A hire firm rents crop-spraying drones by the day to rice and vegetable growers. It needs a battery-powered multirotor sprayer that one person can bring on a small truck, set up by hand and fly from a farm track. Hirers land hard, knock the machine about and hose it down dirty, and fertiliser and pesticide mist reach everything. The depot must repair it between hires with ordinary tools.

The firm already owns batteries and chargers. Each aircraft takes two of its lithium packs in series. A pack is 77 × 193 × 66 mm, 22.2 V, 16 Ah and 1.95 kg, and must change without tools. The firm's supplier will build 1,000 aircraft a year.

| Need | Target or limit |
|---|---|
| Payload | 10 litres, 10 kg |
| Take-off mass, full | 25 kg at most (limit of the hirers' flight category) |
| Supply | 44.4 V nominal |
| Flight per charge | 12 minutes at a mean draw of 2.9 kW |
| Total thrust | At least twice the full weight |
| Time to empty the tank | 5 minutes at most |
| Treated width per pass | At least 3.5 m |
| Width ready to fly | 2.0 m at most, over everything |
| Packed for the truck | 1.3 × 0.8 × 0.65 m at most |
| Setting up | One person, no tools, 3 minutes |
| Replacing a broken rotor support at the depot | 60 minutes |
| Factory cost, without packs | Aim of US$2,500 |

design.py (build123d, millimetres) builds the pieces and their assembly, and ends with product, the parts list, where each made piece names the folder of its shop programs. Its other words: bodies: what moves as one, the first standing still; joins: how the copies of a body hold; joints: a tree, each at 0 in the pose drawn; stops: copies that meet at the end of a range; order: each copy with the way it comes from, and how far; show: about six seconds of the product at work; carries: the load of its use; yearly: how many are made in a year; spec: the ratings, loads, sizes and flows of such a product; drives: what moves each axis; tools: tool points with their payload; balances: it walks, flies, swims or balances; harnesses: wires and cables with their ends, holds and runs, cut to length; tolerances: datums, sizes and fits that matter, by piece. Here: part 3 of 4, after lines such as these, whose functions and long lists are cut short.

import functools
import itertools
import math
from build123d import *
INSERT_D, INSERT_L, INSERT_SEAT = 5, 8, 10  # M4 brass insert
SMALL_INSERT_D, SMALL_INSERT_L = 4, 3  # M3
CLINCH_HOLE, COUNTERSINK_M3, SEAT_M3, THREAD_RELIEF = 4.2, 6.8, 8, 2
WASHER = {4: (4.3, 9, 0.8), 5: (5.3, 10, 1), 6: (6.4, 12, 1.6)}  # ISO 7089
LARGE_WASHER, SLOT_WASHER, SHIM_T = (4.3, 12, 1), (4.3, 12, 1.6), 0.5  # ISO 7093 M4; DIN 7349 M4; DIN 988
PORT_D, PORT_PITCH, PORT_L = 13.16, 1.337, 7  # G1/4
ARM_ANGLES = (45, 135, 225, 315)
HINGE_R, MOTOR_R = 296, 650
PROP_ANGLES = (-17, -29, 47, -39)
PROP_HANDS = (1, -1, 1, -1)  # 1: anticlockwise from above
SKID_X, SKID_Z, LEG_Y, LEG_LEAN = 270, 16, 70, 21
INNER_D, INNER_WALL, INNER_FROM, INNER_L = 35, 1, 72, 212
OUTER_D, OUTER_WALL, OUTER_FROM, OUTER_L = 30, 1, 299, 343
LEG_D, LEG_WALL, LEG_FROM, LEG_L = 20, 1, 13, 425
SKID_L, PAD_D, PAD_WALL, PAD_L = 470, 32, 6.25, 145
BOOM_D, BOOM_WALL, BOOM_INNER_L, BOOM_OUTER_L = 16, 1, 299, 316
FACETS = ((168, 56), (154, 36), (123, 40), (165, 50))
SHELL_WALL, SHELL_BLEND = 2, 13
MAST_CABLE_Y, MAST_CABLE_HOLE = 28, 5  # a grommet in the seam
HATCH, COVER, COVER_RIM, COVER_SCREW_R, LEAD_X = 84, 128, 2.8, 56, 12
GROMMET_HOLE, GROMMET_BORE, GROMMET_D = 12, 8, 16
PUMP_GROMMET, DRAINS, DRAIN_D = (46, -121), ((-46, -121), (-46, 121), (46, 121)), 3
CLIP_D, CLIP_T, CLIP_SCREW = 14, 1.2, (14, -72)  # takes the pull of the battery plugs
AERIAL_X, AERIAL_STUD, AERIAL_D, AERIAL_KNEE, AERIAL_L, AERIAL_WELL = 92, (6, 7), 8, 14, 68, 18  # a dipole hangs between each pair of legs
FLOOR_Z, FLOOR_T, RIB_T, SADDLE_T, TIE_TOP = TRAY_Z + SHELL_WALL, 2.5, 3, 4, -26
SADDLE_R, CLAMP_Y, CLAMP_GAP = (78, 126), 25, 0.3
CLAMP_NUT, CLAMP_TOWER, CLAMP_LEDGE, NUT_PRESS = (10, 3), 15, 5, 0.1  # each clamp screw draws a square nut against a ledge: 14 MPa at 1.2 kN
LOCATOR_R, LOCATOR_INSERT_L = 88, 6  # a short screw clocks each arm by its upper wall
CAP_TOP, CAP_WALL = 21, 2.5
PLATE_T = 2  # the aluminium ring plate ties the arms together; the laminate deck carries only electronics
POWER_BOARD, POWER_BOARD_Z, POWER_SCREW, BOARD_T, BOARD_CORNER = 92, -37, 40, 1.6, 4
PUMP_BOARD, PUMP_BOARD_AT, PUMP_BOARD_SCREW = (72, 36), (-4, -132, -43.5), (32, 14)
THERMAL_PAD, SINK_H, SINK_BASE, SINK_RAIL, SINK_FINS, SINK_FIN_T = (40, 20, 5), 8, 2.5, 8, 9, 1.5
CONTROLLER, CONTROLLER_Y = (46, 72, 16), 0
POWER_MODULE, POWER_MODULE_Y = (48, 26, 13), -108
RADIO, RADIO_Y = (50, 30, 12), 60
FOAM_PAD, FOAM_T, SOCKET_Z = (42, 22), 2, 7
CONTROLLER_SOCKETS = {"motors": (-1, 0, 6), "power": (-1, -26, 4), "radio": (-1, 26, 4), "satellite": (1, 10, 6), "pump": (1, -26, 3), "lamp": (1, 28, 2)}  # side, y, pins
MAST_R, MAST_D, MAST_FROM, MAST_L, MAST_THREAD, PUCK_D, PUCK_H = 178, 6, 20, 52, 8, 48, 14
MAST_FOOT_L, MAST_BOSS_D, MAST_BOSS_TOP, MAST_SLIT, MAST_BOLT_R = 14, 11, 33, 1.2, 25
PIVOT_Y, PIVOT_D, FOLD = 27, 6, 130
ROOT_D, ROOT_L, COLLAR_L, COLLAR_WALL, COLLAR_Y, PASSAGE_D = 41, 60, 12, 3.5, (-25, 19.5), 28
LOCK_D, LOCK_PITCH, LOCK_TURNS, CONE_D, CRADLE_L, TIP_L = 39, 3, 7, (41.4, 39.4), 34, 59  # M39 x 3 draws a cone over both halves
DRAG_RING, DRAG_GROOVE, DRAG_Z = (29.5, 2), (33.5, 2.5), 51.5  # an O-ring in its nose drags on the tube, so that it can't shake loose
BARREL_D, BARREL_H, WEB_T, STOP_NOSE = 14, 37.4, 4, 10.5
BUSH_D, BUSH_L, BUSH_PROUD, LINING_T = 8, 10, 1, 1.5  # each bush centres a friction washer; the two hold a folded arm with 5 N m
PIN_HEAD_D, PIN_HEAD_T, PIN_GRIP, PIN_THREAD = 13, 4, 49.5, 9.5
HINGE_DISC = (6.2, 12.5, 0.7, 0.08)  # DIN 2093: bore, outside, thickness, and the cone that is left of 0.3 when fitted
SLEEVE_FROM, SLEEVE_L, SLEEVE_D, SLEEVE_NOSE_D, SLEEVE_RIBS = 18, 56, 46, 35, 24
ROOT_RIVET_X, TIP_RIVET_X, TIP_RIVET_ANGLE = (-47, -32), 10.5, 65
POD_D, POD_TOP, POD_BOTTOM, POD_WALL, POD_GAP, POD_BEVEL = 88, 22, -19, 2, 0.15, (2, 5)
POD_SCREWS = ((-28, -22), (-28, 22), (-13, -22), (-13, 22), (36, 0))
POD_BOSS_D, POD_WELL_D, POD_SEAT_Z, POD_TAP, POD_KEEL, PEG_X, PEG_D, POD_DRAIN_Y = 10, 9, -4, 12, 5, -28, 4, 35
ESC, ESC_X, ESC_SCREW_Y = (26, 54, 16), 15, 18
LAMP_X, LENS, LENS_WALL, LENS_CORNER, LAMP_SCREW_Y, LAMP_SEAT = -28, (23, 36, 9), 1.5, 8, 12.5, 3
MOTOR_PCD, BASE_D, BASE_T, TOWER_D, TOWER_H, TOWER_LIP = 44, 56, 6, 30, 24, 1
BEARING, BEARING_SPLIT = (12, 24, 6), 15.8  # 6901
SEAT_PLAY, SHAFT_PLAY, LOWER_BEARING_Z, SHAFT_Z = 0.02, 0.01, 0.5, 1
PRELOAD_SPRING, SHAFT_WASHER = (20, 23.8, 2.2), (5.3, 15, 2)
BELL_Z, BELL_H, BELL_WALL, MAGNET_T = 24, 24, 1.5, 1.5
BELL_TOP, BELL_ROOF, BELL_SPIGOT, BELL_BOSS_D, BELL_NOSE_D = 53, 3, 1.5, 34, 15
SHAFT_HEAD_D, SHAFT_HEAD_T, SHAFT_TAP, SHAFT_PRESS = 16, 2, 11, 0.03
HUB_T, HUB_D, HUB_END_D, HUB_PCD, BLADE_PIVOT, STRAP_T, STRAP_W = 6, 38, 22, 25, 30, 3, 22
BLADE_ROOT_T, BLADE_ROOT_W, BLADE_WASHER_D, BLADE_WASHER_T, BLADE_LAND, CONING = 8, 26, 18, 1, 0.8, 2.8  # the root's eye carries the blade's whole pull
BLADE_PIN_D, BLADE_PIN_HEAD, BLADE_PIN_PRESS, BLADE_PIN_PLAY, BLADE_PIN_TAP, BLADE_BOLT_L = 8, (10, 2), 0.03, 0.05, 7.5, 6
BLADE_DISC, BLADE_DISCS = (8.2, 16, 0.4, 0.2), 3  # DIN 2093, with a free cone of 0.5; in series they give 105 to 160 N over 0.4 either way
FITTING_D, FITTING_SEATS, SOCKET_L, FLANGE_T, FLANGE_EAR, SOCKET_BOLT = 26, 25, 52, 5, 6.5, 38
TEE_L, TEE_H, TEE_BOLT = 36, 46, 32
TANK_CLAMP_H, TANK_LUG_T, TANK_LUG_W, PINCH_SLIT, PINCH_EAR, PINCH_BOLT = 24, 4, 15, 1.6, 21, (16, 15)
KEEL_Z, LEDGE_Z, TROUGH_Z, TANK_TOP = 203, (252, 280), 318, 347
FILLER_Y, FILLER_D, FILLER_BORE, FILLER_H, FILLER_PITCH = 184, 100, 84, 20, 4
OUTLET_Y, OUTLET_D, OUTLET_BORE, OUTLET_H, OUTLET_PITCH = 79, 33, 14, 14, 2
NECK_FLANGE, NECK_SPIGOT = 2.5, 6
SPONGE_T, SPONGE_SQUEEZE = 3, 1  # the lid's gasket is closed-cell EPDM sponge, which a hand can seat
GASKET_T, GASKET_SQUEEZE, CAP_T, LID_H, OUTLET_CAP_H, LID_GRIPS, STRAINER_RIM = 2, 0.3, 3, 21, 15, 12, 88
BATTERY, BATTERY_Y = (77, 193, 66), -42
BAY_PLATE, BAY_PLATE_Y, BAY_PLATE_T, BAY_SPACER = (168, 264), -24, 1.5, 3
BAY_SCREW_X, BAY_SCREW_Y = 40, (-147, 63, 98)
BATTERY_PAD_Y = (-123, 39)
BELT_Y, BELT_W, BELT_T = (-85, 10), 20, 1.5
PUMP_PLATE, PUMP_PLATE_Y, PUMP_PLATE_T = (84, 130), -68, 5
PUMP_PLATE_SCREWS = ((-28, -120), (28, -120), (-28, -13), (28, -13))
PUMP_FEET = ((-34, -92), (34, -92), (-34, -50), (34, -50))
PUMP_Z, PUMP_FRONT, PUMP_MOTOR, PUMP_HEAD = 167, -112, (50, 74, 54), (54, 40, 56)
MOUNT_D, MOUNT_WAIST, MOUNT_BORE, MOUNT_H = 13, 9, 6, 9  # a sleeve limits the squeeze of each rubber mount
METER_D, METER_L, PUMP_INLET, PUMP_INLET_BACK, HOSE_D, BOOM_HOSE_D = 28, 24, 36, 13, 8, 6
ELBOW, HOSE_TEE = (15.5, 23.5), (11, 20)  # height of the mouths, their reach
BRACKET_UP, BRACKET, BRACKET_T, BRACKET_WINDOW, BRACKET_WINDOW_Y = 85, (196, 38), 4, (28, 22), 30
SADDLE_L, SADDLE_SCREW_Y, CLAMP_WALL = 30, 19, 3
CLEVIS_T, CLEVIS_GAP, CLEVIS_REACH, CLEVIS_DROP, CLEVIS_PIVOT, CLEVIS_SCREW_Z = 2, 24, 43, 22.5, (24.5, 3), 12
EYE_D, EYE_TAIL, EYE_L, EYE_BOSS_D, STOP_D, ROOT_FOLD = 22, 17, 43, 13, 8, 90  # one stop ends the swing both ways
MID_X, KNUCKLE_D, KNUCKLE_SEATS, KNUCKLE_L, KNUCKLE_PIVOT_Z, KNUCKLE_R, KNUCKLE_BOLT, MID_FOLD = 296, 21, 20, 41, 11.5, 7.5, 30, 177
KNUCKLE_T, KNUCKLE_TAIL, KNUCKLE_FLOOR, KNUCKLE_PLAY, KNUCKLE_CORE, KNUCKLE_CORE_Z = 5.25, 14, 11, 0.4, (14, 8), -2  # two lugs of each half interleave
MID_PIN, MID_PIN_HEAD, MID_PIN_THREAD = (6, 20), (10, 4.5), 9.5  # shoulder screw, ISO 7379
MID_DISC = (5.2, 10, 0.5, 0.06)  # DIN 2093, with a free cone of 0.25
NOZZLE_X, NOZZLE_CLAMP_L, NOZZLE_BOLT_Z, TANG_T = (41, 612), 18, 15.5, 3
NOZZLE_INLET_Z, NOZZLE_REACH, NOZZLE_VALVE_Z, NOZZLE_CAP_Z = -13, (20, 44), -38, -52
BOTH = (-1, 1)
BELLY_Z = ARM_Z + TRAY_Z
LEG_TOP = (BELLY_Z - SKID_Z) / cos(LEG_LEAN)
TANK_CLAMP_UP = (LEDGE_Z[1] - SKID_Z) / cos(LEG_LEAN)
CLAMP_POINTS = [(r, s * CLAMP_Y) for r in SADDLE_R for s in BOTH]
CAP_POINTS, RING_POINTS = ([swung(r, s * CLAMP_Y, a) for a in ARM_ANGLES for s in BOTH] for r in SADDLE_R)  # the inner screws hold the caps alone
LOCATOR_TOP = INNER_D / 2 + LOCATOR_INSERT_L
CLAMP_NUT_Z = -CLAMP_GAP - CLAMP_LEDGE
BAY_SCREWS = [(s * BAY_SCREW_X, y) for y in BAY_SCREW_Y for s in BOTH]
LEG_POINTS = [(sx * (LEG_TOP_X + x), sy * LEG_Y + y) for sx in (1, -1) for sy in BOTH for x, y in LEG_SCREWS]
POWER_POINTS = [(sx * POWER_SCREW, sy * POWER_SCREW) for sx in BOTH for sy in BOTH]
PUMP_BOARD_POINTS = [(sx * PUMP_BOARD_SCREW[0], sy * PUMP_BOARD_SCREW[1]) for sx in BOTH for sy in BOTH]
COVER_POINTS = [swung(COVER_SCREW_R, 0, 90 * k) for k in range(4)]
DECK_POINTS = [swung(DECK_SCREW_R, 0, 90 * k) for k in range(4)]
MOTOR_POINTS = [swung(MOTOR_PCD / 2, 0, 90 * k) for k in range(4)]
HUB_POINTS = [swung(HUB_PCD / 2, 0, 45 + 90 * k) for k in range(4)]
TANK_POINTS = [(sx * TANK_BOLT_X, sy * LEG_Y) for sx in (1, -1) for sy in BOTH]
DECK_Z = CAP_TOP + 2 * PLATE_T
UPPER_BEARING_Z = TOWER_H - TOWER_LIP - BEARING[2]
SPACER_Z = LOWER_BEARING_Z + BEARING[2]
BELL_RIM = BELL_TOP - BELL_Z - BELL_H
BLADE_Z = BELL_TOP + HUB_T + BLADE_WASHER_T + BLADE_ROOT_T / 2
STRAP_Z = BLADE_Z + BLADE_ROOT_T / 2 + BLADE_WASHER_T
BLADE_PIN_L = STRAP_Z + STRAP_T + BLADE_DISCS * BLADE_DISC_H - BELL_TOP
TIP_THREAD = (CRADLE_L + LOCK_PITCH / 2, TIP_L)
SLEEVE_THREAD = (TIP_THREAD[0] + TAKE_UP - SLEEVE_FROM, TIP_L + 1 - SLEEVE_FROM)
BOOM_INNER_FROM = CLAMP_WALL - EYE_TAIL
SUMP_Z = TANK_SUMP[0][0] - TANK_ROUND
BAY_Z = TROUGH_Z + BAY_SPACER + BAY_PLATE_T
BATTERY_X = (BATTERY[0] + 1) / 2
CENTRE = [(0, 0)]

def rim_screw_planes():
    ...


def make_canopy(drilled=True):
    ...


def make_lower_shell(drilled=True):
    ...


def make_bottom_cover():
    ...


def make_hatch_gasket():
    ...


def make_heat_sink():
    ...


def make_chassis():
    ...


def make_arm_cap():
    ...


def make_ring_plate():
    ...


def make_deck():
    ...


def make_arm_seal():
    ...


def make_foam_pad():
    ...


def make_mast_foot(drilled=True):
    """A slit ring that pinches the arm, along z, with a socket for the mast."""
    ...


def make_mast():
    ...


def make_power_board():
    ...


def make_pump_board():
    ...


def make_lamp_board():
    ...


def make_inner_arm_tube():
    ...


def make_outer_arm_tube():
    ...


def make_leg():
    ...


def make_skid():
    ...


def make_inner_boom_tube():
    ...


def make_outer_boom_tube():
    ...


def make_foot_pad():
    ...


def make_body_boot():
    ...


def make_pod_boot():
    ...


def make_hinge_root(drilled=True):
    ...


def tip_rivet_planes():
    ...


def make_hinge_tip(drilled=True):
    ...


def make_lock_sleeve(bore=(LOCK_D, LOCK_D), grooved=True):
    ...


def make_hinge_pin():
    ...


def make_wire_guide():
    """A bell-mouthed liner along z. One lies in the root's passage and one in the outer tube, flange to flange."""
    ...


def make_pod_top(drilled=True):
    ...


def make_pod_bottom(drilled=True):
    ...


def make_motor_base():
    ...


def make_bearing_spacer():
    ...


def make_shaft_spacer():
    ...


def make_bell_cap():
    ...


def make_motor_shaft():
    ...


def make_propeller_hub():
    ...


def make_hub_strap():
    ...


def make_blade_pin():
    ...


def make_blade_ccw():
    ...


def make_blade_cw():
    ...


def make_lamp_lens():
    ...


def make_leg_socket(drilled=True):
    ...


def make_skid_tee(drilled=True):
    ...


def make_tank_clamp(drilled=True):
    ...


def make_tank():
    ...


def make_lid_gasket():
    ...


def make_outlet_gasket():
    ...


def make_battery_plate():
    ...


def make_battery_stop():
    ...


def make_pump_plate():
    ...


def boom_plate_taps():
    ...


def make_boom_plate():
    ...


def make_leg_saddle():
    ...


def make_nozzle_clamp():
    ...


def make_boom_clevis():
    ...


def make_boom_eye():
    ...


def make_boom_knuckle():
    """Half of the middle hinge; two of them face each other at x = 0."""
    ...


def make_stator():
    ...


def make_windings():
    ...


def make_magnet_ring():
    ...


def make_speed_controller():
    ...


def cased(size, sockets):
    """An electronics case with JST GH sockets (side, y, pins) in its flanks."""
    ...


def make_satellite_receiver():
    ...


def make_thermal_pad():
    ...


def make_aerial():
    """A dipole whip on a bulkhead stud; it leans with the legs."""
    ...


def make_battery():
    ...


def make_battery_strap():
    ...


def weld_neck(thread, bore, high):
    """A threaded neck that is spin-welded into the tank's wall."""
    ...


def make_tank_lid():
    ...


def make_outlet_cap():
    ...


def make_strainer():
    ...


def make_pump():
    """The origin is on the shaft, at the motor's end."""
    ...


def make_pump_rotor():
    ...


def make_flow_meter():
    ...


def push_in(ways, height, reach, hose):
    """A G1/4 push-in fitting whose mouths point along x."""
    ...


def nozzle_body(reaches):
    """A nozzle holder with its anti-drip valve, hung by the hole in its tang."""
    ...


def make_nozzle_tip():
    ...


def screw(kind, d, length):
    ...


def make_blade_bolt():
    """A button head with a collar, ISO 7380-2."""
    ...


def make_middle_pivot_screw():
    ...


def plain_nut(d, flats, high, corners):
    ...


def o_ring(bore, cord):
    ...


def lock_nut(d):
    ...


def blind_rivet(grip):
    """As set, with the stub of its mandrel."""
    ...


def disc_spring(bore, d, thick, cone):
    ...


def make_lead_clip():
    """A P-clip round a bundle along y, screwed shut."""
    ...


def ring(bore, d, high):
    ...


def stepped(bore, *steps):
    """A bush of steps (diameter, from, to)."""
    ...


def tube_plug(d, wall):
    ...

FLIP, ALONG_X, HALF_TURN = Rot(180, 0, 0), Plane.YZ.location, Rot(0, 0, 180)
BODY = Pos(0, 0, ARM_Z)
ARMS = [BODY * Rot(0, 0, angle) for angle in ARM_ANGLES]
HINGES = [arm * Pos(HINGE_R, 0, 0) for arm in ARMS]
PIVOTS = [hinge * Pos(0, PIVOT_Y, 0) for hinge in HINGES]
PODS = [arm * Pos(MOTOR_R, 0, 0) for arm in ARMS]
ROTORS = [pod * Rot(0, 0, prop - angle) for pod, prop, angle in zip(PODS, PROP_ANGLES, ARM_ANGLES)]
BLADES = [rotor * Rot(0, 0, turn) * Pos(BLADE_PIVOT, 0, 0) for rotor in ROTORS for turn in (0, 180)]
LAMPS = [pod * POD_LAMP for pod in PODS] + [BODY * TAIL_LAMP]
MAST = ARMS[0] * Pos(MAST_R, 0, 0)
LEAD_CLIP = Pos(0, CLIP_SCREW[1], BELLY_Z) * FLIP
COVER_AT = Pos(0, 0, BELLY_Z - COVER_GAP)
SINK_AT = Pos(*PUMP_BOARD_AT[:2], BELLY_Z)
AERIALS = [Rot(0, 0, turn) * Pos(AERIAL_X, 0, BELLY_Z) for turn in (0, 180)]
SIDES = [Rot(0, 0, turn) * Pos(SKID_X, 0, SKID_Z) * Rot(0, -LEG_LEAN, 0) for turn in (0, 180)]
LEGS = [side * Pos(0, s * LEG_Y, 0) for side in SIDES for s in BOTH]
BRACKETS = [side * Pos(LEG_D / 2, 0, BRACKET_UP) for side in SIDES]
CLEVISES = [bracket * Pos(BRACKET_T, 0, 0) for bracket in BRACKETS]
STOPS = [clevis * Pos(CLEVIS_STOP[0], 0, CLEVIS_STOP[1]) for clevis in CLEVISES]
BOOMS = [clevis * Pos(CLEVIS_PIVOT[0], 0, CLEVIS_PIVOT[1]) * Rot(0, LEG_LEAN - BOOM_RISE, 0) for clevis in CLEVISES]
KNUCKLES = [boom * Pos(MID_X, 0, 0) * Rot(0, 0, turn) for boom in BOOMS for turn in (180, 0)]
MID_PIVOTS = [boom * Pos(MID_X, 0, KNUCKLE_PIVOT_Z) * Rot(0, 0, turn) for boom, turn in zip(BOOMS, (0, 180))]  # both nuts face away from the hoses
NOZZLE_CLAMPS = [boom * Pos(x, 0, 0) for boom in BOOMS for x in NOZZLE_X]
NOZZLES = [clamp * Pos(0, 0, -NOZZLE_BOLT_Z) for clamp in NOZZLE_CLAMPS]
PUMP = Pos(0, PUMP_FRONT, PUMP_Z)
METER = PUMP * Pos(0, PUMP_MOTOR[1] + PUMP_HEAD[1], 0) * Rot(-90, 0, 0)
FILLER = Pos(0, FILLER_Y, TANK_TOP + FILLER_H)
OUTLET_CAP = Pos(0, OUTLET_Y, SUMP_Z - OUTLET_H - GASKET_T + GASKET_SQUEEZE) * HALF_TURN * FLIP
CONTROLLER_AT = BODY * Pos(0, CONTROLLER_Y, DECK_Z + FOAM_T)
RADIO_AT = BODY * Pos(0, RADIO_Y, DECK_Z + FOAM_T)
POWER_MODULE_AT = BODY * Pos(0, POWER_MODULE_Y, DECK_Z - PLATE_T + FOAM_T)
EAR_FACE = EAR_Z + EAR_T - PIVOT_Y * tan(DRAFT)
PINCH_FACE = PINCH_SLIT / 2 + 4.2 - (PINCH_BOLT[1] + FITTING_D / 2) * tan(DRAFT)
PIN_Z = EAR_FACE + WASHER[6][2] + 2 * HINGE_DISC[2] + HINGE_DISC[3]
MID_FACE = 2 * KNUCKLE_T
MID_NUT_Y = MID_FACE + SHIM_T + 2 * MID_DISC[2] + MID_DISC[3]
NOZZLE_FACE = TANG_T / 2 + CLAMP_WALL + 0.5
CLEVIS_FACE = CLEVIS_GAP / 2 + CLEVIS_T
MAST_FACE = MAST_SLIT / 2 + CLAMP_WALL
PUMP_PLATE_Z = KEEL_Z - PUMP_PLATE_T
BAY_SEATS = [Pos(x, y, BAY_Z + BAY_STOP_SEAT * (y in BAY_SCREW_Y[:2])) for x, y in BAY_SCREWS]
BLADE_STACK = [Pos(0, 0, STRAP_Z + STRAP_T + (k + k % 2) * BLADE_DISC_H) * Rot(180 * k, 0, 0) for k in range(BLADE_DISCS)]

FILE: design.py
def flank(y):
    """The seat of a screw head or nut on a face that looks along y."""
    return Pos(0, y, 0) * Rot(-math.copysign(90, y), 0, 0)


if __name__ == "__main__":
    arm_cap, arm_seal, foam_pad, lamp_board, lamp_lens = make_arm_cap(), make_arm_seal(), make_foam_pad(), make_lamp_board(), make_lamp_lens()
    inner_tube, outer_tube, hinge_root, hinge_tip = make_inner_arm_tube(), make_outer_arm_tube(), make_hinge_root(), make_hinge_tip()
    lock_sleeve, hinge_pin, pod_top, pod_bottom, controller = make_lock_sleeve(), make_hinge_pin(), make_pod_top(), make_pod_bottom(), make_speed_controller()
    motor_base, spacer, bell_cap, motor_shaft = make_motor_base(), make_bearing_spacer(), make_bell_cap(), make_motor_shaft()
    stator, windings, magnet_ring = make_stator(), make_windings(), make_magnet_ring()
    hub, strap, blade_ccw, blade_cw, blade_bolt = make_propeller_hub(), make_hub_strap(), make_blade_ccw(), make_blade_cw(), make_blade_bolt()
    leg, skid, foot_pad, leg_socket, skid_tee, tank_clamp = make_leg(), make_skid(), make_foot_pad(), make_leg_socket(), make_skid_tee(), make_tank_clamp()
    boom_plate, saddle, clevis, eye, knuckle = make_boom_plate(), make_leg_saddle(), make_boom_clevis(), make_boom_eye(), make_boom_knuckle()
    inner_boom, outer_boom, nozzle_clamp, nozzle_tip = make_inner_boom_tube(), make_outer_boom_tube(), make_nozzle_clamp(), make_nozzle_tip()
    through_nozzle, end_nozzle = nozzle_body((-NOZZLE_REACH[0], NOZZLE_REACH[1])), nozzle_body((-NOZZLE_REACH[1],))
    battery, battery_strap, battery_stop, aerial = make_battery(), make_battery_strap(), make_battery_stop(), make_aerial()
    wire_guide, body_boot, pod_boot, shaft_spacer, blade_pin = make_wire_guide(), make_body_boot(), make_pod_boot(), make_shaft_spacer(), make_blade_pin()
    clamp_nut, aerial_nut, drag_ring, middle_screw = plain_nut(4, *CLAMP_NUT, 4), plain_nut(6, 10, 3, 6), o_ring(*DRAG_RING), make_middle_pivot_screw()
    screw, lock_nut, ring, stepped, tube_plug, blind_rivet, disc_spring = map(functools.cache, (screw, lock_nut, ring, stepped, tube_plug, blind_rivet, disc_spring))
    insert = stepped(4, (INSERT_D, -INSERT_L, 0))
    grommet = stepped(GROMMET_BORE, (GROMMET_D, -4, -2), (GROMMET_HOLE, -2, 0), (GROMMET_D, 0, 2))
    assembly = Compound(children=[
        BODY * make_chassis(),  # Chassis-1
        *[arm * Pos(x, y, CLAMP_NUT_Z) * FLIP * clamp_nut for arm in ARMS for x, y in CLAMP_POINTS],  # Clamp nut
        *[BODY * Pos(x, y, FLOOR_Z) * FLIP * insert for x, y in (*LEG_POINTS, CLIP_SCREW)],  # Belly insert
        BODY * Pos(0, 0, POWER_BOARD_Z) * make_power_board(),  # Power board-1
        *[BODY * Pos(x, y, POWER_BOARD_Z + BOARD_T) * screw("TAPPING", 2.9, 9.5) for x, y in POWER_POINTS],  # Power board screw
        BODY * make_lower_shell(),  # Lower shell-1
        BODY * Pos(PUMP_BOARD_AT) * make_pump_board(),  # Pump controller board-1
        *[BODY * Pos(PUMP_BOARD_AT) * Pos(x, y, BOARD_T) * screw("ISO7380", 3, 12) for x, y in PUMP_BOARD_POINTS],  # Pump board screw
        SINK_AT * make_heat_sink(),  # Heat sink-1
        SINK_AT * make_thermal_pad(),  # Thermal pad-1
        *[place * aerial for place in AERIALS],  # Aerial
        *[place * Pos(0, 0, SHELL_WALL) * aerial_nut for place in AERIALS],  # Aerial nut
        COVER_AT * make_bottom_cover(),  # Bottom cover-1
        COVER_AT * make_hatch_gasket(),  # Hatch gasket-1
        *[COVER_AT * Pos(x, y, -SHELL_WALL) * FLIP * screw("TAPPING", 2.9, 13) for x, y in COVER_POINTS],  # Cover screw
        *[COVER_AT * Pos(s * LEAD_X, 0, 0) * grommet for s in BOTH],  # Grommet
        BODY * Pos(*PUMP_GROMMET, FLOOR_Z) * grommet,  # Grommet-3
        LEAD_CLIP * make_lead_clip(),  # Lead clip-1
        LEAD_CLIP * Pos(CLIP_SCREW[0], 0, 2 * CLIP_T) * ring(*WASHER[4]),  # Clip washer-1
        LEAD_CLIP * Pos(CLIP_SCREW[0], 0, 2 * CLIP_T + WASHER[4][2]) * screw("ISO7380", 4, 12),  # Clip screw-1
        *[arm * arm_cap for arm in ARMS],  # Arm cap
        *[BODY * Pos(x, y, CAP_TOP) * ring(*LARGE_WASHER) for x, y in CAP_POINTS],  # Cap washer
        *[arm * Pos(LOCATOR_R, 0, LOCATOR_TOP) * stepped(4, (INSERT_D, -LOCATOR_INSERT_L, 0)) for arm in ARMS],  # Cap insert
        *[arm * Pos(LOCATOR_R, 0, LOCATOR_TOP) * screw("ISO7380", 4, 8) for arm in ARMS],  # Arm locating screw
        BODY * Pos(0, 0, CAP_TOP) * make_ring_plate(),  # Ring plate-1
        *[BODY * Pos(x, y, CAP_TOP) * FLIP * stepped(3, (CLINCH_HOLE, -0.9, 0), (6.3, 0, 1.5)) for x, y in DECK_POINTS],  # Deck nut
        *[BODY * Pos(x, y, CAP_TOP + LARGE_WASHER[2]) * screw("ISO4762", 4, 35) for x, y in CAP_POINTS],  # Arm clamp screw
        *[BODY * Pos(x, y, CAP_TOP + PLATE_T) * screw("ISO4762", 4, 35) for x, y in RING_POINTS],  # Arm clamp screw
        BODY * Pos(0, 0, CAP_TOP + PLATE_T) * make_deck(),  # Deck-1
        *[BODY * Pos(x, y, DECK_Z) * screw("ISO7380", 3, 8) for x, y in DECK_POINTS],  # Deck screw
        *[CONTROLLER_AT * Pos(0, s * FOAM_PAD[1], -FOAM_T) * foam_pad for s in BOTH],  # Foam pad
        *[place * Pos(0, 0, -FOAM_T) * foam_pad for place in (RADIO_AT, POWER_MODULE_AT)],  # Foam pad
        CONTROLLER_AT * cased(CONTROLLER, CONTROLLER_SOCKETS.values()),  # Flight controller-1
        RADIO_AT * cased(RADIO, [(-1, 0, 4)]),  # Radio receiver-1
        POWER_MODULE_AT * cased(POWER_MODULE, [(-1, 0, 4)]),  # Power module-1
        BODY * make_canopy(),  # Canopy-1
        *[BODY * plane.offset(-SHELL_WALL).location * stepped(3, (SMALL_INSERT_D, -SMALL_INSERT_L, 0)) for plane in rim_screw_planes()],  # Canopy insert
        *[BODY * plane.location * screw("ISO7380", 3, 6) for plane in rim_screw_planes()],  # Canopy screw
        ARMS[0] * Pos(FACETS[1][0], MAST_CABLE_Y, 0) * ALONG_X * stepped(3, (8, -3.7, -2.2), (MAST_CABLE_HOLE, -2.2, -0.2), (8, -0.2, 1.3)),  # Mast grommet-1
        MAST * ALONG_X * make_mast_foot(),  # Mast foot-1
        MAST * Pos(0, 0, MAST_FROM) * make_mast(),  # Mast-1
        MAST * Pos(0, -MAST_BOLT_R, MAST_FACE) * screw("ISO7380", 3, 12),  # Mast screw-1
        MAST * Pos(0, -MAST_BOLT_R, -MAST_FACE) * FLIP * lock_nut(3),  # Mast nut-1
        MAST * Pos(0, 0, MAST_FROM + MAST_L) * make_satellite_receiver(),  # Satellite receiver-1

        *[arm * Pos(INNER_FROM, 0, 0) * ALONG_X * inner_tube for arm in ARMS],  # Inner arm tube
        *[arm * Pos(FACETS[1][0], 0, 0) * ALONG_X * arm_seal for arm in ARMS],  # Arm seal
        *[hinge * hinge_root for hinge in HINGES],  # Hinge root
        *[hinge * Pos(x, 0, 0) * flank(s * ROOT_D / 2) * blind_rivet((ROOT_D - INNER_D) / 2 + INNER_WALL) for hinge in HINGES for s in BOTH for x in ROOT_RIVET_X],  # Root rivet
        *[hinge * hinge_tip for hinge in HINGES],  # Hinge tip
        *[hinge * plane.location * blind_rivet((LOCK_D - OUTER_D) / 2 + OUTER_WALL) for hinge in HINGES for plane in tip_rivet_planes()],  # Tip rivet
        *[pivot * Rot(turn, 0, 0) * Pos(0, 0, BARREL_H / 2) * stepped(PIVOT_D, (BUSH_D, BUSH_PROUD - BUSH_L, BUSH_PROUD)) for pivot in PIVOTS for turn in (0, 180)],  # Hinge bush
        *[pivot * Rot(turn, 0, 0) * Pos(0, 0, BARREL_H / 2) * ring(BUSH_D + 0.1, BARREL_D, LINING_T) for pivot in PIVOTS for turn in (0, 180)],  # Friction washer
        *[pivot * Pos(0, 0, EAR_FACE) * ring(*WASHER[6]) for pivot in PIVOTS],  # Pin washer
        *[pivot * Pos(0, 0, PIN_Z - k * HINGE_DISC[2]) * FLIP * disc_spring(*HINGE_DISC) for pivot in PIVOTS for k in range(2)],  # Hinge disc spring
        *[pivot * Pos(0, 0, PIN_Z) * FLIP * hinge_pin for pivot in PIVOTS],  # Hinge pin
        *[pivot * Pos(0, 0, -EAR_FACE) * FLIP * ring(*WASHER[5]) for pivot in PIVOTS],  # Nut washer
        *[pivot * Pos(0, 0, -EAR_FACE - WASHER[5][2]) * FLIP * lock_nut(5) for pivot in PIVOTS],  # Hinge nut
        *[hinge * Pos(SLEEVE_FROM, 0, 0) * ALONG_X * lock_sleeve for hinge in HINGES],  # Lock sleeve
        *[hinge * Pos(SLEEVE_FROM + DRAG_Z, 0, 0) * ALONG_X * drag_ring for hinge in HINGES],  # Sleeve drag ring
        *[arm * Pos(OUTER_FROM, 0, 0) * ALONG_X * outer_tube for arm in ARMS],  # Outer arm tube
        *[arm * Pos(r, 0, 0) * Rot(0, 0, turn) * ALONG_X * wire_guide for arm in ARMS for r, turn in ((HINGE_R, 180), (OUTER_FROM, 0))],  # Wire guide
        *[arm * Pos(INNER_FROM, 0, 0) * ALONG_X * body_boot for arm in ARMS],  # Body boot
        *[arm * Pos(OUTER_FROM + OUTER_L, 0, 0) * HALF_TURN * ALONG_X * pod_boot for arm in ARMS],  # Pod boot

        *[pod * pod_top for pod in PODS],  # Pod top
        *[pod * pod_bottom for pod in PODS],  # Pod bottom
        *[pod * Pos(x, y, POD_SEAT_Z) * FLIP * screw("ISO4762", 4, 12) for pod in PODS for x, y in POD_SCREWS],  # Pod screw
        *[pod * Pos(ESC_X, 0, POD_BOTTOM + POD_WALL) * controller for pod in PODS],  # Speed controller
        *[pod * Pos(ESC_X, s * ESC_SCREW_Y, POD_BOTTOM) * FLIP * screw("ISO7380", 3, 6) for pod in PODS for s in BOTH],  # Controller screw
        *[lamp * lamp_board for lamp in LAMPS],  # Lamp board
        *[lamp * lamp_lens for lamp in LAMPS[:2]],  # Red lens
        *[lamp * lamp_lens for lamp in LAMPS[2:4]],  # Green lens
        LAMPS[4] * lamp_lens,  # Tail lens-1
        *[lamp * Pos(0, s * LAMP_SCREW_Y, LAMP_SEAT) * screw("TAPPING", 2.2, 9.5) for lamp in LAMPS for s in BOTH],  # Lamp screw
        *[pod * Pos(0, 0, POD_TOP) * motor_base for pod in PODS],  # Motor base
        *[pod * Pos(x, y, POD_TOP - POD_WALL) * FLIP * screw("ISO7380", 4, 10) for pod in PODS for x, y in MOTOR_POINTS],  # Motor screw
        *[pod * Pos(0, 0, POD_TOP + BASE_T) * stator for pod in PODS],  # Stator
        *[pod * Pos(0, 0, POD_TOP + BASE_T) * windings for pod in PODS],  # Windings
        *[pod * Pos(0, 0, POD_TOP + z) * ring(BEARING_SPLIT + 0.1, *BEARING[1:]) for pod in PODS for z in (UPPER_BEARING_Z, LOWER_BEARING_Z)],  # Bearing outer ring
        *[pod * Pos(0, 0, POD_TOP + z) * ring(BEARING[0], BEARING_SPLIT, BEARING[2]) for pod in PODS for z in (UPPER_BEARING_Z, LOWER_BEARING_Z)],  # Bearing inner ring
        *[pod * Pos(0, 0, POD_TOP + SPACER_Z + PRELOAD_SPRING[2]) * spacer for pod in PODS],  # Bearing spacer
        *[pod * Pos(0, 0, POD_TOP + SPACER_Z) * ring(*PRELOAD_SPRING) for pod in PODS],  # Preload spring
        *[rotor * Pos(0, 0, POD_TOP + SPACER_Z) * shaft_spacer for rotor in ROTORS],  # Shaft spacer
        *[rotor * Pos(0, 0, BELL_Z) * magnet_ring for rotor in ROTORS],  # Magnet ring
        *[rotor * Pos(0, 0, BELL_TOP) * bell_cap for rotor in ROTORS],  # Bell cap
        *[rotor * Pos(0, 0, POD_TOP + SHAFT_Z) * motor_shaft for rotor in ROTORS],  # Motor shaft
        *[rotor * Pos(0, 0, POD_TOP + LOWER_BEARING_Z) * FLIP * ring(*SHAFT_WASHER) for rotor in ROTORS],  # Shaft washer
        *[rotor * Pos(0, 0, POD_TOP + LOWER_BEARING_Z - SHAFT_WASHER[2]) * FLIP * screw("ISO7380", 5, 10) for rotor in ROTORS],  # Shaft screw
        *[rotor * Pos(0, 0, BELL_TOP) * hub for rotor in ROTORS],  # Propeller hub
        *[rotor * Pos(x, y, BELL_TOP + HUB_T) * screw("ISO10642", 3, 12) for rotor in ROTORS for x, y in HUB_POINTS],  # Hub screw
        *[blade * Pos(0, 0, BLADE_Z) * blade_ccw for k, blade in enumerate(BLADES) if PROP_HANDS[k // 2] > 0],  # Blade CCW
        *[blade * Pos(0, 0, BLADE_Z) * blade_cw for k, blade in enumerate(BLADES) if PROP_HANDS[k // 2] < 0],  # Blade CW
        *[blade * Pos(0, 0, z) * ring(BLADE_PIN_D + 0.2, BLADE_WASHER_D, BLADE_WASHER_T) for blade in BLADES for z in (BELL_TOP + HUB_T, STRAP_Z - BLADE_WASHER_T)],  # Blade washer
        *[rotor * Pos(0, 0, STRAP_Z) * strap for rotor in ROTORS],  # Hub strap
        *[blade * Pos(0, 0, BELL_TOP) * blade_pin for blade in BLADES],  # Blade pin
        *[blade * place * disc_spring(*BLADE_DISC) for blade in BLADES for place in BLADE_STACK],  # Blade disc spring
        *[blade * Pos(0, 0, BELL_TOP + BLADE_PIN_L) * blade_bolt for blade in BLADES],  # Blade bolt

        *[place * Pos(0, 0, LEG_TOP) * leg_socket for place in LEGS],  # Leg socket
        *[Pos(x, y, BELLY_Z - FLANGE_T) * FLIP * screw("ISO4762", 4, 14) for x, y in LEG_POINTS],  # Socket screw
        *[place * Pos(0, 0, LEG_FROM) * leg for place in LEGS],  # Leg
        *[side * Pos(0, s * LEG_Y, LEG_TOP - SOCKET_BOLT) * flank(s * FITTING_SEATS / 2) * screw("ISO4762", 3, 30) for side in SIDES for s in BOTH],  # Leg bolt
        *[side * Pos(0, s * LEG_Y, LEG_TOP - SOCKET_BOLT) * flank(-s * FITTING_SEATS / 2) * lock_nut(3) for side in SIDES for s in BOTH],  # Leg nut
        *[place * skid_tee for place in LEGS],  # Skid tee
        *[side * Pos(0, SKID_L / 2, 0) * Rot(90, 0, 0) * skid for side in SIDES],  # Skid
        *[place * Pos(0, 0, z) * Rot(0, 0, -90) * flank(FITTING_SEATS / 2) * screw("ISO4762", 3, 30) for place in LEGS for z in (0, TEE_BOLT)],  # Tee bolt
        *[place * Pos(0, 0, z) * Rot(0, 0, 90) * flank(FITTING_SEATS / 2) * lock_nut(3) for place in LEGS for z in (0, TEE_BOLT)],  # Tee nut
        *[side * flank(s * (SKID_L / 2 - PAD_L)) * foot_pad for side in SIDES for s in BOTH],  # Foot pad
        *[side * flank(s * SKID_L / 2) * tube_plug(LEG_D, LEG_WALL) for side in SIDES for s in BOTH],  # Skid plug

        *[place * Pos(0, 0, TANK_CLAMP_UP) * tank_clamp for place in LEGS],  # Tank clamp
        *[side * Pos(PINCH_BOLT[0], s * LEG_Y, TANK_CLAMP_UP + PINCH_BOLT[1]) * flank(s * PINCH_FACE) * screw("ISO4762", 3, 16) for side in SIDES for s in BOTH],  # Pinch screw
        *[side * Pos(PINCH_BOLT[0], s * LEG_Y, TANK_CLAMP_UP + PINCH_BOLT[1]) * flank(-s * PINCH_FACE) * Rot(0, 0, 30) * lock_nut(3) for side in SIDES for s in BOTH],  # Pinch nut
        Pos(0, 0, 0) * make_tank(),  # Tank-1
        *[Pos(x, y, LEDGE_Z[0]) * ring(5.3, 8, LEDGE_Z[1] - LEDGE_Z[0]) for x, y in TANK_POINTS],  # Tank sleeve
        *[Pos(x, y, LEDGE_Z[0] - 1.2) * ring(5.3, 20, 1.2) for x, y in TANK_POINTS],  # Tank washer
        *[Pos(x, y, LEDGE_Z[0] - 1.2) * FLIP * screw("ISO4762", 5, 40) for x, y in TANK_POINTS],  # Tank bolt
        *[Pos(x, y, LEDGE_Z[1] + TANK_LUG_T) * lock_nut(5) for x, y in TANK_POINTS],  # Tank nut
        Pos(0, FILLER_Y, TANK_TOP) * weld_neck(FILLER_D, FILLER_BORE, FILLER_H),  # Filler neck-1
        Pos(0, OUTLET_Y, SUMP_Z) * FLIP * weld_neck(OUTLET_D, OUTLET_BORE, OUTLET_H),  # Outlet neck-1
        FILLER * make_strainer(),  # Strainer-1
        FILLER * make_lid_gasket(),  # Lid gasket-1
        FILLER * Pos(0, 0, SPONGE_T - SPONGE_SQUEEZE) * make_tank_lid(),  # Tank lid-1
        Pos(0, OUTLET_Y, SUMP_Z - OUTLET_H - GASKET_T) * make_outlet_gasket(),  # Outlet gasket-1
        OUTLET_CAP * make_outlet_cap(),  # Outlet cap-1
        OUTLET_CAP * Pos(0, 0, PORT_L + 1) * push_in((1,), *ELBOW, HOSE_D),  # Outlet elbow-1
        *[Pos(x, y, TROUGH_Z) * insert for x, y in BAY_SCREWS],  # Bay insert
        *[Pos(x, y, TROUGH_Z) * ring(4.3, 12, BAY_SPACER) for x, y in BAY_SCREWS],  # Bay spacer
        Pos(0, 0, TROUGH_Z + BAY_SPACER) * make_battery_plate(),  # Battery plate-1
        *[Pos(0, y, BAY_Z) * battery_stop for y in BAY_SCREW_Y[:2]],  # Battery stop
        *[seat * ring(*WASHER[4]) for seat in BAY_SEATS[:4]],  # Battery stop washer
        *[seat * Pos(0, 0, WASHER[4][2]) * screw("ISO7380", 4, 20) for seat in BAY_SEATS[:4]],  # Battery stop screw
        *[seat * ring(*SLOT_WASHER) for seat in BAY_SEATS[4:]],  # Bay washer
        *[seat * Pos(0, 0, SLOT_WASHER[2]) * screw("ISO7380", 4, 12) for seat in BAY_SEATS[4:]],  # Bay screw
        *[Pos(s * BATTERY_X, y, BAY_Z) * foam_pad for s in BOTH for y in BATTERY_PAD_Y],  # Foam pad
        *[Pos(s * BATTERY_X, BATTERY_Y, BAY_Z + FOAM_T) * battery for s in BOTH],  # Battery
        *[Pos(0, y, BAY_Z) * battery_strap for y in BELT_Y],  # Battery strap
        *[Pos(x, y, KEEL_Z) * FLIP * insert for x, y in PUMP_PLATE_SCREWS],  # Keel insert
        Pos(0, 0, PUMP_PLATE_Z) * make_pump_plate(),  # Pump plate-1
        *[Pos(x, y, PUMP_PLATE_Z) * FLIP * ring(*SLOT_WASHER) for x, y in PUMP_PLATE_SCREWS],  # Keel washer
        *[Pos(x, y, PUMP_PLATE_Z - SLOT_WASHER[2]) * FLIP * screw("ISO7380", 4, 12) for x, y in PUMP_PLATE_SCREWS],  # Keel screw
        PUMP * make_pump(),  # Pump-1
        PUMP * make_pump_rotor(),  # Pump rotor-1
        *[Pos(x, y, PUMP_PLATE_Z - MOUNT_H / 2) * stepped(MOUNT_BORE, (MOUNT_D, -MOUNT_H / 2, -1.5), (MOUNT_WAIST, -1.5, 1.5), (MOUNT_D, 1.5, MOUNT_H / 2)) for x, y in PUMP_FEET],  # Pump mount
        *[Pos(x, y, PUMP_PLATE_Z - MOUNT_H) * ring(4.3, MOUNT_BORE, MOUNT_H) for x, y in PUMP_FEET],  # Pump sleeve
        *[Pos(x, y, PUMP_PLATE_Z - MOUNT_H - 1) * ring(*LARGE_WASHER) for x, y in PUMP_FEET],  # Pump washer
        *[Pos(x, y, PUMP_PLATE_Z - MOUNT_H - 1) * FLIP * screw("ISO4762", 4, 14) for x, y in PUMP_FEET],  # Pump screw
        METER * make_flow_meter(),  # Flow meter-1
        METER * Pos(0, 0, METER_L) * push_in(BOTH, *HOSE_TEE, BOOM_HOSE_D),  # Hose tee-1

        *[bracket * ALONG_X * boom_plate for bracket in BRACKETS],  # Boom plate
        *[place * Pos(0, 0, BRACKET_UP) * Rot(0, -90, 0) * saddle for place in LEGS],  # Leg saddle
        *[place * Pos(LEG_D / 2 - CLAMP_GAP - CLAMP_WALL - 0.5, s * SADDLE_SCREW_Y, BRACKET_UP) * Rot(0, -90, 0) * screw("ISO4762", 4, 8) for place in LEGS for s in BOTH],  # Saddle screw
        *[place * clevis for place in CLEVISES],  # Boom clevis
        *[place * Pos(CLEVIS_T, 0, s * CLEVIS_SCREW_Z) * ALONG_X * screw("ISO7380", 4, 6) for place in CLEVISES for s in BOTH],  # Clevis screw
        *[stop * flank(CLEVIS_GAP / 2) * FLIP * ring(5.3, STOP_D, CLEVIS_GAP) for stop in STOPS],  # Boom stop
        *[stop * flank(-CLEVIS_FACE) * screw("ISO4762", 5, 35) for stop in STOPS],  # Stop screw
        *[stop * flank(CLEVIS_FACE) * lock_nut(5) for stop in STOPS],  # Stop nut
        *[boom * flank(-CLEVIS_FACE) * screw("ISO4762", 5, 35) for boom in BOOMS],  # Root pivot screw
        *[boom * flank(CLEVIS_FACE) * lock_nut(5) for boom in BOOMS],  # Root pivot nut
        *[boom * eye for boom in BOOMS],  # Boom eye
        *[boom * Pos(BOOM_INNER_FROM, 0, 0) * ALONG_X * inner_boom for boom in BOOMS],  # Inner boom tube
        *[place * knuckle for place in KNUCKLES],  # Boom knuckle
        *[place * Pos(KNUCKLE_BOLT, 0, 0) * flank(-KNUCKLE_SEATS / 2) * screw("ISO7380", 3, 25) for place in KNUCKLES],  # Knuckle bolt
        *[place * Pos(KNUCKLE_BOLT, 0, 0) * flank(KNUCKLE_SEATS / 2) * lock_nut(3) for place in KNUCKLES],  # Knuckle nut
        *[pivot * flank(-MID_FACE) * ring(5.06, MID_DISC[1], SHIM_T) for pivot in MID_PIVOTS],  # Middle shim
        *[pivot * flank(-MID_FACE - SHIM_T - k * MID_DISC[2]) * disc_spring(*MID_DISC) for pivot in MID_PIVOTS for k in range(2)],  # Middle disc spring
        *[pivot * flank(MID_FACE) * middle_screw for pivot in MID_PIVOTS],  # Middle pivot screw
        *[pivot * flank(-MID_NUT_Y) * lock_nut(5) for pivot in MID_PIVOTS],  # Middle pivot nut
        *[boom * Pos(MID_X + KNUCKLE_FLOOR, 0, 0) * ALONG_X * outer_boom for boom in BOOMS],  # Outer boom tube
        *[boom * Pos(MID_X + KNUCKLE_FLOOR + BOOM_OUTER_L, 0, 0) * ALONG_X * tube_plug(BOOM_D, BOOM_WALL) for boom in BOOMS],  # Boom plug
        *[place * Rot(s * 90, 0, 0) * nozzle_clamp for place in NOZZLE_CLAMPS for s in BOTH],  # Nozzle clamp
        *[place * Pos(0, 0, s * NOZZLE_BOLT_Z) * flank(-NOZZLE_FACE) * screw("ISO7380", 3, 16) for place in NOZZLE_CLAMPS for s in BOTH],  # Nozzle screw
        *[place * Pos(0, 0, s * NOZZLE_BOLT_Z) * flank(NOZZLE_FACE) * lock_nut(3) for place in NOZZLE_CLAMPS for s in BOTH],  # Nozzle nut
        *[place * through_nozzle for place in NOZZLES[0::2]],  # Inner nozzle body
        *[place * end_nozzle for place in NOZZLES[1::2]],  # End nozzle body
        *[place * Pos(0, 0, NOZZLE_CAP_Z) * nozzle_tip for place in NOZZLES],  # Nozzle tip
    ])


# ---- Parts list
def at(place, x=0, y=0, z=0):
    return [round(v, 3) for v in (place * Pos(x, y, z)).position]


def way(place, x=0, y=0, z=0):
    return [round(v, 5) for v in ((place * Pos(x, y, z)).position - place.position).normalized()]


def thread(male, d, pitch, start, end, points=CENTRE):
    return [{"male": male, "d": d, "pitch": pitch, "from": [x, y, start], "to": [x, y, end]} for x, y in points]


def made(material, finish, *names, **more):
    return {name: {"folder": name.lower().replace(" ", "_"), "material": material, "finish": finish, **more} for name in names}


def standard(title, *names):
    return {name: {"bought": title, "finish": "brass" if title.startswith("INSERT") else "stainless steel"} for name in names}


def unit(title, material, finish, grams, **more):
    return {"bought": title, "material": material, "finish": finish, "grams": grams, **more}


MOTOR_KIT = "frameless brushless outrunner motor 81 x 18, 100 KV, 36 slots, 42 poles, 50 V, 3 kW peak"
PUMP_UNIT = "diaphragm pump with motor, 12 V 45 W, 4 l/min, 4 bar"
BLACK, NATURAL, ANODISED = "black plastic", "#ecebe4 plastic", "black anodised"
PIECES = {
    **made("ASA", "#c8143c plastic", "Canopy", "Lower shell"),
    **made("ASA", BLACK, "Bottom cover"),
    **made("PA6-GF30", BLACK, "Chassis", "Arm cap", "Mast foot", "Hinge root", "Leg socket", "Skid tee", "Tank clamp", "Leg saddle", "Boom eye", "Boom knuckle", "Nozzle clamp"),
    **made("PA6-GF30", BLACK, "Blade CCW", "Blade CW"),
    **made("PA6-GF30", BLACK, "Hinge tip", threads=[{"male": True, "d": LOCK_D, "pitch": LOCK_PITCH, "from": [TIP_THREAD[0], 0, 0], "to": [TIP_THREAD[1], 0, 0]}]),
    **made("PA6-GF30", BLACK, "Lock sleeve", threads=thread(False, LOCK_D, LOCK_PITCH, *SLEEVE_THREAD)),
    **made("PA6", BLACK, "Wire guide"),
    **made("acetal (POM)", BLACK, "Battery stop"),
    **made("phenolic laminate", BLACK, "Deck"),
    **made("rubber EPDM", "black rubber", "Arm seal", "Body boot", "Pod boot", "Outlet gasket"),
    **made("foam", "black foam", "Foam pad", "Foot pad", "Lid gasket", "Hatch gasket"),  # closed-cell EPDM
    **made("FR4", "green", "Power board", "Pump controller board", "Lamp board"),  # lacquered against spray, with the sockets masked
    **made("aluminium 6061-T6", ANODISED, "Ring plate", "Propeller hub", "Hub strap"),
    **made("aluminium 6061-T6", "aluminium", "Bearing spacer", "Shaft spacer"),
    **made("aluminium 6063-T6", ANODISED, "Heat sink", threads=thread(False, 3, 0.5, 0, -SINK_H, PUMP_BOARD_POINTS)),
    **made("aluminium 7075-T6", ANODISED, "Inner arm tube", "Outer arm tube", "Leg", "Skid", "Inner boom tube", "Outer boom tube"),
    **made("aluminium 6061-T6", ANODISED, "Mast", threads=thread(True, 4, 0.7, MAST_L + THREAD_RELIEF, MAST_L + MAST_THREAD)),
    **made("aluminium 6061-T6", ANODISED, "Motor base", threads=thread(False, 4, 0.7, 0, BASE_T, MOTOR_POINTS)),
    **made("aluminium 6061-T6", ANODISED, "Bell cap", threads=thread(False, 3, 0.5, 0, -BELL_RIM - BELL_SPIGOT, HUB_POINTS)),
    **made("aluminium 6061-T6", ANODISED, "Pump plate", threads=thread(False, 4, 0.7, 0, PUMP_PLATE_T, PUMP_FEET)),
    **made("aluminium 6061-T6", ANODISED, "Boom plate", threads=thread(False, 4, 0.7, 0, BRACKET_T, boom_plate_taps())),
    **made("aluminium 5052-H32", ANODISED, "Battery plate", "Boom clevis"),
    **made("aluminium A380", "black paint", "Pod top", threads=thread(False, 4, 0.7, POD_GAP, POD_GAP + POD_TAP, POD_SCREWS)),
    **made("aluminium A380", "black paint", "Pod bottom"),
    **made("stainless steel 303", "stainless steel", "Hinge pin", threads=thread(True, 5, 0.8, PIN_GRIP + THREAD_RELIEF, PIN_GRIP + PIN_THREAD)),
    **made("stainless steel 303", "stainless steel", "Motor shaft", threads=thread(False, 5, 0.8, 0, SHAFT_TAP)),
    **made("stainless steel 303", "stainless steel", "Blade pin", threads=thread(False, 5, 0.8, BLADE_PIN_L, BLADE_PIN_L - BLADE_PIN_TAP)),
    **made("PC", "#ff4a5a plastic", "Red lens", folder="lamp_lens"),
    **made("PC", "#3fd46a plastic", "Green lens", folder="lamp_lens"),
    **made("PC", "clear", "Tail lens", folder="lamp_lens"),
    **made("HDPE", NATURAL, "Tank"),

    "Stator": unit(MOTOR_KIT, "laminated silicon steel on an aluminium hub", "steel", 245),
    "Windings": unit(MOTOR_KIT, "copper, coated", "copper", 170),
    "Magnet ring": unit(MOTOR_KIT, "steel ring with neodymium magnets", "black paint", 117),
    "Speed controller": unit("brushless speed controller, 22 to 52 V, 80 A, potted, with 5 V lamp output", "aluminium", ANODISED, 60,
                             threads=thread(False, 3, 0.5, 0, 5, [(0, s * ESC_SCREW_Y) for s in BOTH])),
    "Flight controller": unit("cased flight controller with gyroscopes, accelerometers and barometer, 5 V 3 W", "aluminium", "dark grey paint", 85),
    "Power module": unit("cased power module, 60 V in, 5 V 3 A out, with voltage sense", "aluminium", ANODISED, 35),
    "Radio receiver": unit("cased radio receiver 2.4 GHz with two aerial sockets, 5 V 1 W", "ABS", BLACK, 20),
    "Aerial": unit("dipole aerial 2.4 GHz, sealed bulkhead stud M6, with coax lead", "ABS", BLACK, 8, threads=thread(True, AERIAL_STUD[0], 1, 0, AERIAL_STUD[1])),
    "Thermal pad": unit("thermal gap pad 40 x 20 x 5, 3 W/mK", "silicone", "grey rubber", 11),
    "Satellite receiver": unit("satellite receiver with compass, 5 V 0.5 W", "ASA", "grey plastic", 30, threads=thread(False, 4, 0.7, 0, MAST_THREAD + 1.5)),
    "Battery": unit("lithium polymer battery pack 6S 22.2 V 16 Ah 15C, with balance lead", "lithium polymer", "#26262a plastic", 1950),
    "Battery strap": unit("hook-and-loop strap 20 x 520", "fabric", "black fabric", 12, flexible=True),
    "Pump": unit(PUMP_UNIT, "PP", BLACK, 270, threads=[{"male": False, "d": PORT_D, "pitch": PORT_PITCH, "from": [0, PUMP_MOTOR[1] + PUMP_HEAD[1], 0], "to": [0, PUMP_MOTOR[1] + PUMP_HEAD[1] - PORT_L - 2, 0]}]),
    "Pump rotor": unit(PUMP_UNIT, "steel", "steel", 120),
    "Pump mount": unit("rubber isolating grommet 13 x 10, bore 6", "rubber EPDM", "black rubber", 1),
    "Pump sleeve": unit("aluminium round spacer M4 x 9, plain, outside 6", "aluminium", "aluminium", 0.33),
    # Meter, fittings and tips come with their sealing rings, which aren't drawn
    "Flow meter": unit("turbine flow meter G1/4, 0.3 to 6 l/min, 5 V, 8 bar", "acetal", "grey plastic", 22,
                       threads=thread(True, PORT_D, PORT_PITCH, 0, -PORT_L) + thread(False, PORT_D, PORT_PITCH, METER_L, METER_L - PORT_L - 2)),
    "Hose tee": unit("push-in branch tee G1/4, 6 mm tube, 10 bar", "acetal", BLACK, 12, threads=thread(True, PORT_D, PORT_PITCH, 0, -PORT_L)),
    "Outlet elbow": unit("push-in elbow G1/4, 8 mm tube, 10 bar", "acetal", BLACK, 11, threads=thread(True, PORT_D, PORT_PITCH, 0, -PORT_L)),
    "Filler neck": unit("spin-weld tank neck, thread 100 x 4", "HDPE", NATURAL, 48, threads=thread(True, FILLER_D, FILLER_PITCH, NECK_FLANGE, FILLER_H)),
    "Outlet neck": unit("spin-weld tank neck, thread M33 x 2", "HDPE", NATURAL, 10, threads=thread(True, OUTLET_D, OUTLET_PITCH, NECK_FLANGE, OUTLET_H)),
    "Tank lid": unit("vented tank lid, thread 100 x 4", "PP", BLACK, 44, threads=thread(False, FILLER_D, FILLER_PITCH, CAP_T - LID_H, 0)),
    "Outlet cap": unit("tank outlet cap M33 x 2 with G1/4 port", "PP", NATURAL, 8,
                       threads=thread(False, OUTLET_D, OUTLET_PITCH, CAP_T - OUTLET_CAP_H, 0) + thread(False, PORT_D, PORT_PITCH, 0, PORT_L + 1)),
    "Strainer": unit("filler strainer basket 83 x 50", "PP", "grey plastic", 17),
    "Inner nozzle body": unit("through nozzle holder with anti-drip valve, 6 mm tube, 10 bar", "acetal", BLACK, 30),
    "End nozzle body": unit("end nozzle holder with anti-drip valve, 6 mm tube, 10 bar", "acetal", BLACK, 28),
    "Nozzle tip": unit("flat-fan spray tip 110-015 in its cap, 0.6 l/min at 3 bar", "acetal", "#2f6b4f plastic", 7, threads=thread(False, 16, 1.5, 0, -8)),
    "Blade bolt": unit("button head screw with collar, ISO 7380-2, M5 x 6", "stainless steel", "stainless steel", 2.1, threads=thread(True, 5, 0.8, 0, -BLADE_BOLT_L)),
    "Blade washer": unit("thrust washer 8.2 x 18 x 1", "PTFE", BLACK, 0.44),
    "Blade disc spring": unit("stainless disc spring 16 x 8.2 x 0.4, 0.9 high when free, 135 N at 0.6", "stainless spring steel", "stainless steel", 0.46),
    "Preload spring": unit("nested wave spring washer for a 24 mm bearing, 4.2 free, 200 N at 2.2", "stainless spring steel", "stainless steel", 0.9),
    "Middle pivot screw": unit("shoulder screw 6 x 20, M5, ISO 7379", "stainless steel", "stainless steel", 8.2,
                               threads=thread(True, 5, 0.8, -MID_PIN[1] - THREAD_RELIEF, -MID_PIN[1] - MID_PIN_THREAD)),
    "Hinge disc spring": unit("disc spring DIN 2093 A, 12.5 x 6.2 x 0.7, 660 N", "stainless spring steel", "stainless steel", 0.51),
    "Middle disc spring": unit("disc spring DIN 2093 A, 10 x 5.2 x 0.5, 325 N", "stainless spring steel", "stainless steel", 0.22),
    "Friction washer": unit("friction washer 8 x 14 x 1.5, moulded brake lining, friction 0.35", "phenolic friction lining", "dark grey plastic", 0.3),
    "Middle shim": unit("shim ring 5 x 10 x 0.5, DIN 988", "stainless steel", "stainless steel", 0.23),
    "Root rivet": unit("blind rivet 3.2 x 8, dome, aluminium, grip 3.5 to 5", "aluminium AlMg3.5", ANODISED, 0.41, set=True),
    "Tip rivet": unit("blind rivet 3.2 x 10, dome, aluminium, grip 5 to 7", "aluminium AlMg3.5", ANODISED, 0.47, set=True),
    "Clamp nut": unit("square nut M4, 10 x 10 x 3", "stainless steel", "stainless steel", 2.1, threads=thread(False, 4, 0.7, 0, CLAMP_NUT[1])),
    "Lead clip": unit("nylon P-clip 14 mm, 10 wide, M4, black", "pa6", BLACK, 1.05, flexible=True),
    "Hinge bush": unit("plain bush 6 x 8 x 10, plastic", "filled pa6 with solid lubricant", "dark grey plastic", 0.32),
    "Grommet": unit("rubber grommet for a 12 mm hole, 12 x 8, 2 mm panel", "rubber", "black rubber", 0.95, flexible=True),
    "Mast grommet": unit("rubber grommet for a 5 mm hole, 5 x 3, 2 mm panel, slit", "rubber", "black rubber", 0.2, flexible=True),
    "Skid plug": unit("tube end plug or cap, plug for tube dia. 20 x 1-2", "polyethylene", "grey plastic", 1.5),
    "Boom plug": unit("tube end plug or cap, plug for tube dia. 16 x 1-2", "polyethylene", BLACK, 1),
    "Shaft washer": unit("thick washer DIN 7349 M5, 15 x 2", "stainless steel", "stainless steel", 2.4),
    **{name: unit("large washer ISO7093 M4, 12 x 1", "stainless steel", "stainless steel", 0.8) for name in ("Pump washer", "Cap washer")},
    **{name: unit("thick washer DIN 7349 M4, 12 x 1.6", "stainless steel", "stainless steel", 1.2) for name in ("Bay washer", "Keel washer")},
    "Tank washer": unit("penny washer M5, 20 x 1.2", "stainless steel", "blackened steel", 2.8),
    "Tank sleeve": unit("aluminium round spacer M5 x 28, plain, outside 8", "aluminium", "aluminium", 2.1),
    "Boom stop": unit("aluminium round spacer M5 x 24, plain, outside 8", "aluminium", "aluminium", 1.8),
    "Bay spacer": unit("aluminium round spacer M4 x 3, plain, outside 12", "aluminium", "aluminium", 0.8),
    **standard("BEARING 6901", "Bearing inner ring", "Bearing outer ring"),
    "Sleeve drag ring": {"bought": "ORING 29.5x2", "material": "rubber EPDM", "finish": "black rubber"},
    **standard("CLINCH M3", "Deck nut"),
    **standard("INSERT M4x6", "Cap insert"),
    **standard("INSERT M4x8", "Belly insert", "Bay insert", "Keel insert"),
    **standard("INSERT M3x3", "Canopy insert"),
    **standard("TAPPING 2.2x9.5", "Lamp screw"),
    **standard("TAPPING 2.9x9.5", "Power board screw"),
    **standard("TAPPING 2.9x13", "Cover screw"),
    **standard("ISO4762 M3x16", "Pinch screw"),
    **standard("ISO4762 M3x30", "Leg bolt", "Tee bolt"),
    **standard("ISO4762 M4x8", "Saddle screw"),
    **standard("ISO4762 M4x12", "Pod screw"),
    **standard("ISO4762 M4x14", "Socket screw", "Pump screw"),
    **standard("ISO4762 M4x35", "Arm clamp screw"),
    **standard("ISO4762 M5x35", "Root pivot screw", "Stop screw"),
    **standard("ISO4762 M5x40", "Tank bolt"),
    **standard("ISO7380 M3x6", "Controller screw", "Canopy screw"),
    **standard("ISO7380 M3x8", "Deck screw"),
    **standard("ISO7380 M3x12", "Mast screw", "Pump board screw"),
    **standard("ISO7380 M3x16", "Nozzle screw"),
    **standard("ISO7380 M3x25", "Knuckle bolt"),
    **standard("ISO7380 M4x6", "Clevis screw"),
    **standard("ISO7380 M4x8", "Arm locating screw"),
    **standard("ISO7380 M4x10", "Motor screw"),
    **standard("ISO7380 M4x12", "Bay screw", "Keel screw", "Clip screw"),
    **standard("ISO7380 M4x20", "Battery stop screw"),
    **standard("ISO7380 M5x10", "Shaft screw"),
    **standard("ISO10642 M3x12", "Hub screw"),

    **standard("ISO7089 M4", "Clip washer", "Battery stop washer"),
    **standard("ISO7089 M5", "Nut washer"),
    **standard("ISO7089 M6", "Pin washer"),
    **standard("ISO10511 M3", "Mast nut", "Leg nut", "Tee nut", "Pinch nut", "Knuckle nut", "Nozzle nut"),
    **standard("ISO7040 M5", "Hinge nut", "Tank nut", "Root pivot nut", "Middle pivot nut", "Stop nut"),
    **standard("ISO4035 M6", "Aerial nut"),
}
for holder in ("Inner nozzle body", "End nozzle body"):
    PIECES[holder]["threads"] = thread(True, 16, 1.5, NOZZLE_CAP_Z, NOZZLE_CAP_Z - 8)


# ---- Links and joints
def some(name, each, k=1):
    """The copies of a piece that belong to the k-th arm, leg or boom."""
    return [f"{name}-{each * (k - 1) + i}" for i in range(1, each + 1)]


def one_each(k, *names):
    return [f"{name}-{k}" for name in names]


FOUR, TWO = (1, 2, 3, 4), (1, 2)
LENSES = ["Red lens-1", "Red lens-2", "Green lens-1", "Green lens-2", "Tail lens-1"]
BLADE_NAMES = [name for k in FOUR for name in some("Blade CCW" if PROP_HANDS[k - 1] > 0 else "Blade CW", 2, (k + 1) // 2)]
HOLDERS = [f"{kind} nozzle body-{k}" for k in TWO for kind in ("Inner", "End")]
UNLOCKED = 360 * LOCK_TURNS
PARKED = {f"rotor {k}": hand * (hand * (arm + 90 - prop) % 360) for k, hand, arm, prop in zip(FOUR, PROP_HANDS, ARM_ANGLES, PROP_ANGLES)}  # hubs across the arms
BLADES_IN = {f"blade fold {n}": PROP_HANDS[(n - 1) // 2] * (86 if n % 2 else -86) for n in range(1, 9)}  # blades along the arms


def nozzle_set(n):
    return [HOLDERS[n - 1], f"Nozzle tip-{n}", *some("Nozzle clamp", 2, n), *some("Nozzle screw", 2, n), *some("Nozzle nut", 2, n)]


bodies = {"frame": ["Chassis-1"], "pump shaft": ["Pump rotor-1"]}
joints = [{"name": "pump", "type": "hinge", "on": "frame", "moves": "pump shaft", "at": at(PUMP, y=PUMP_MOTOR[1] / 2), "axis": [0, 1, 0]}]
drives = [{"joint": "pump", "by": ["Pump-1", "Pump rotor-1"], "rated": 0.11, "peak": 0.3, "speed": 18000}]
stops = []
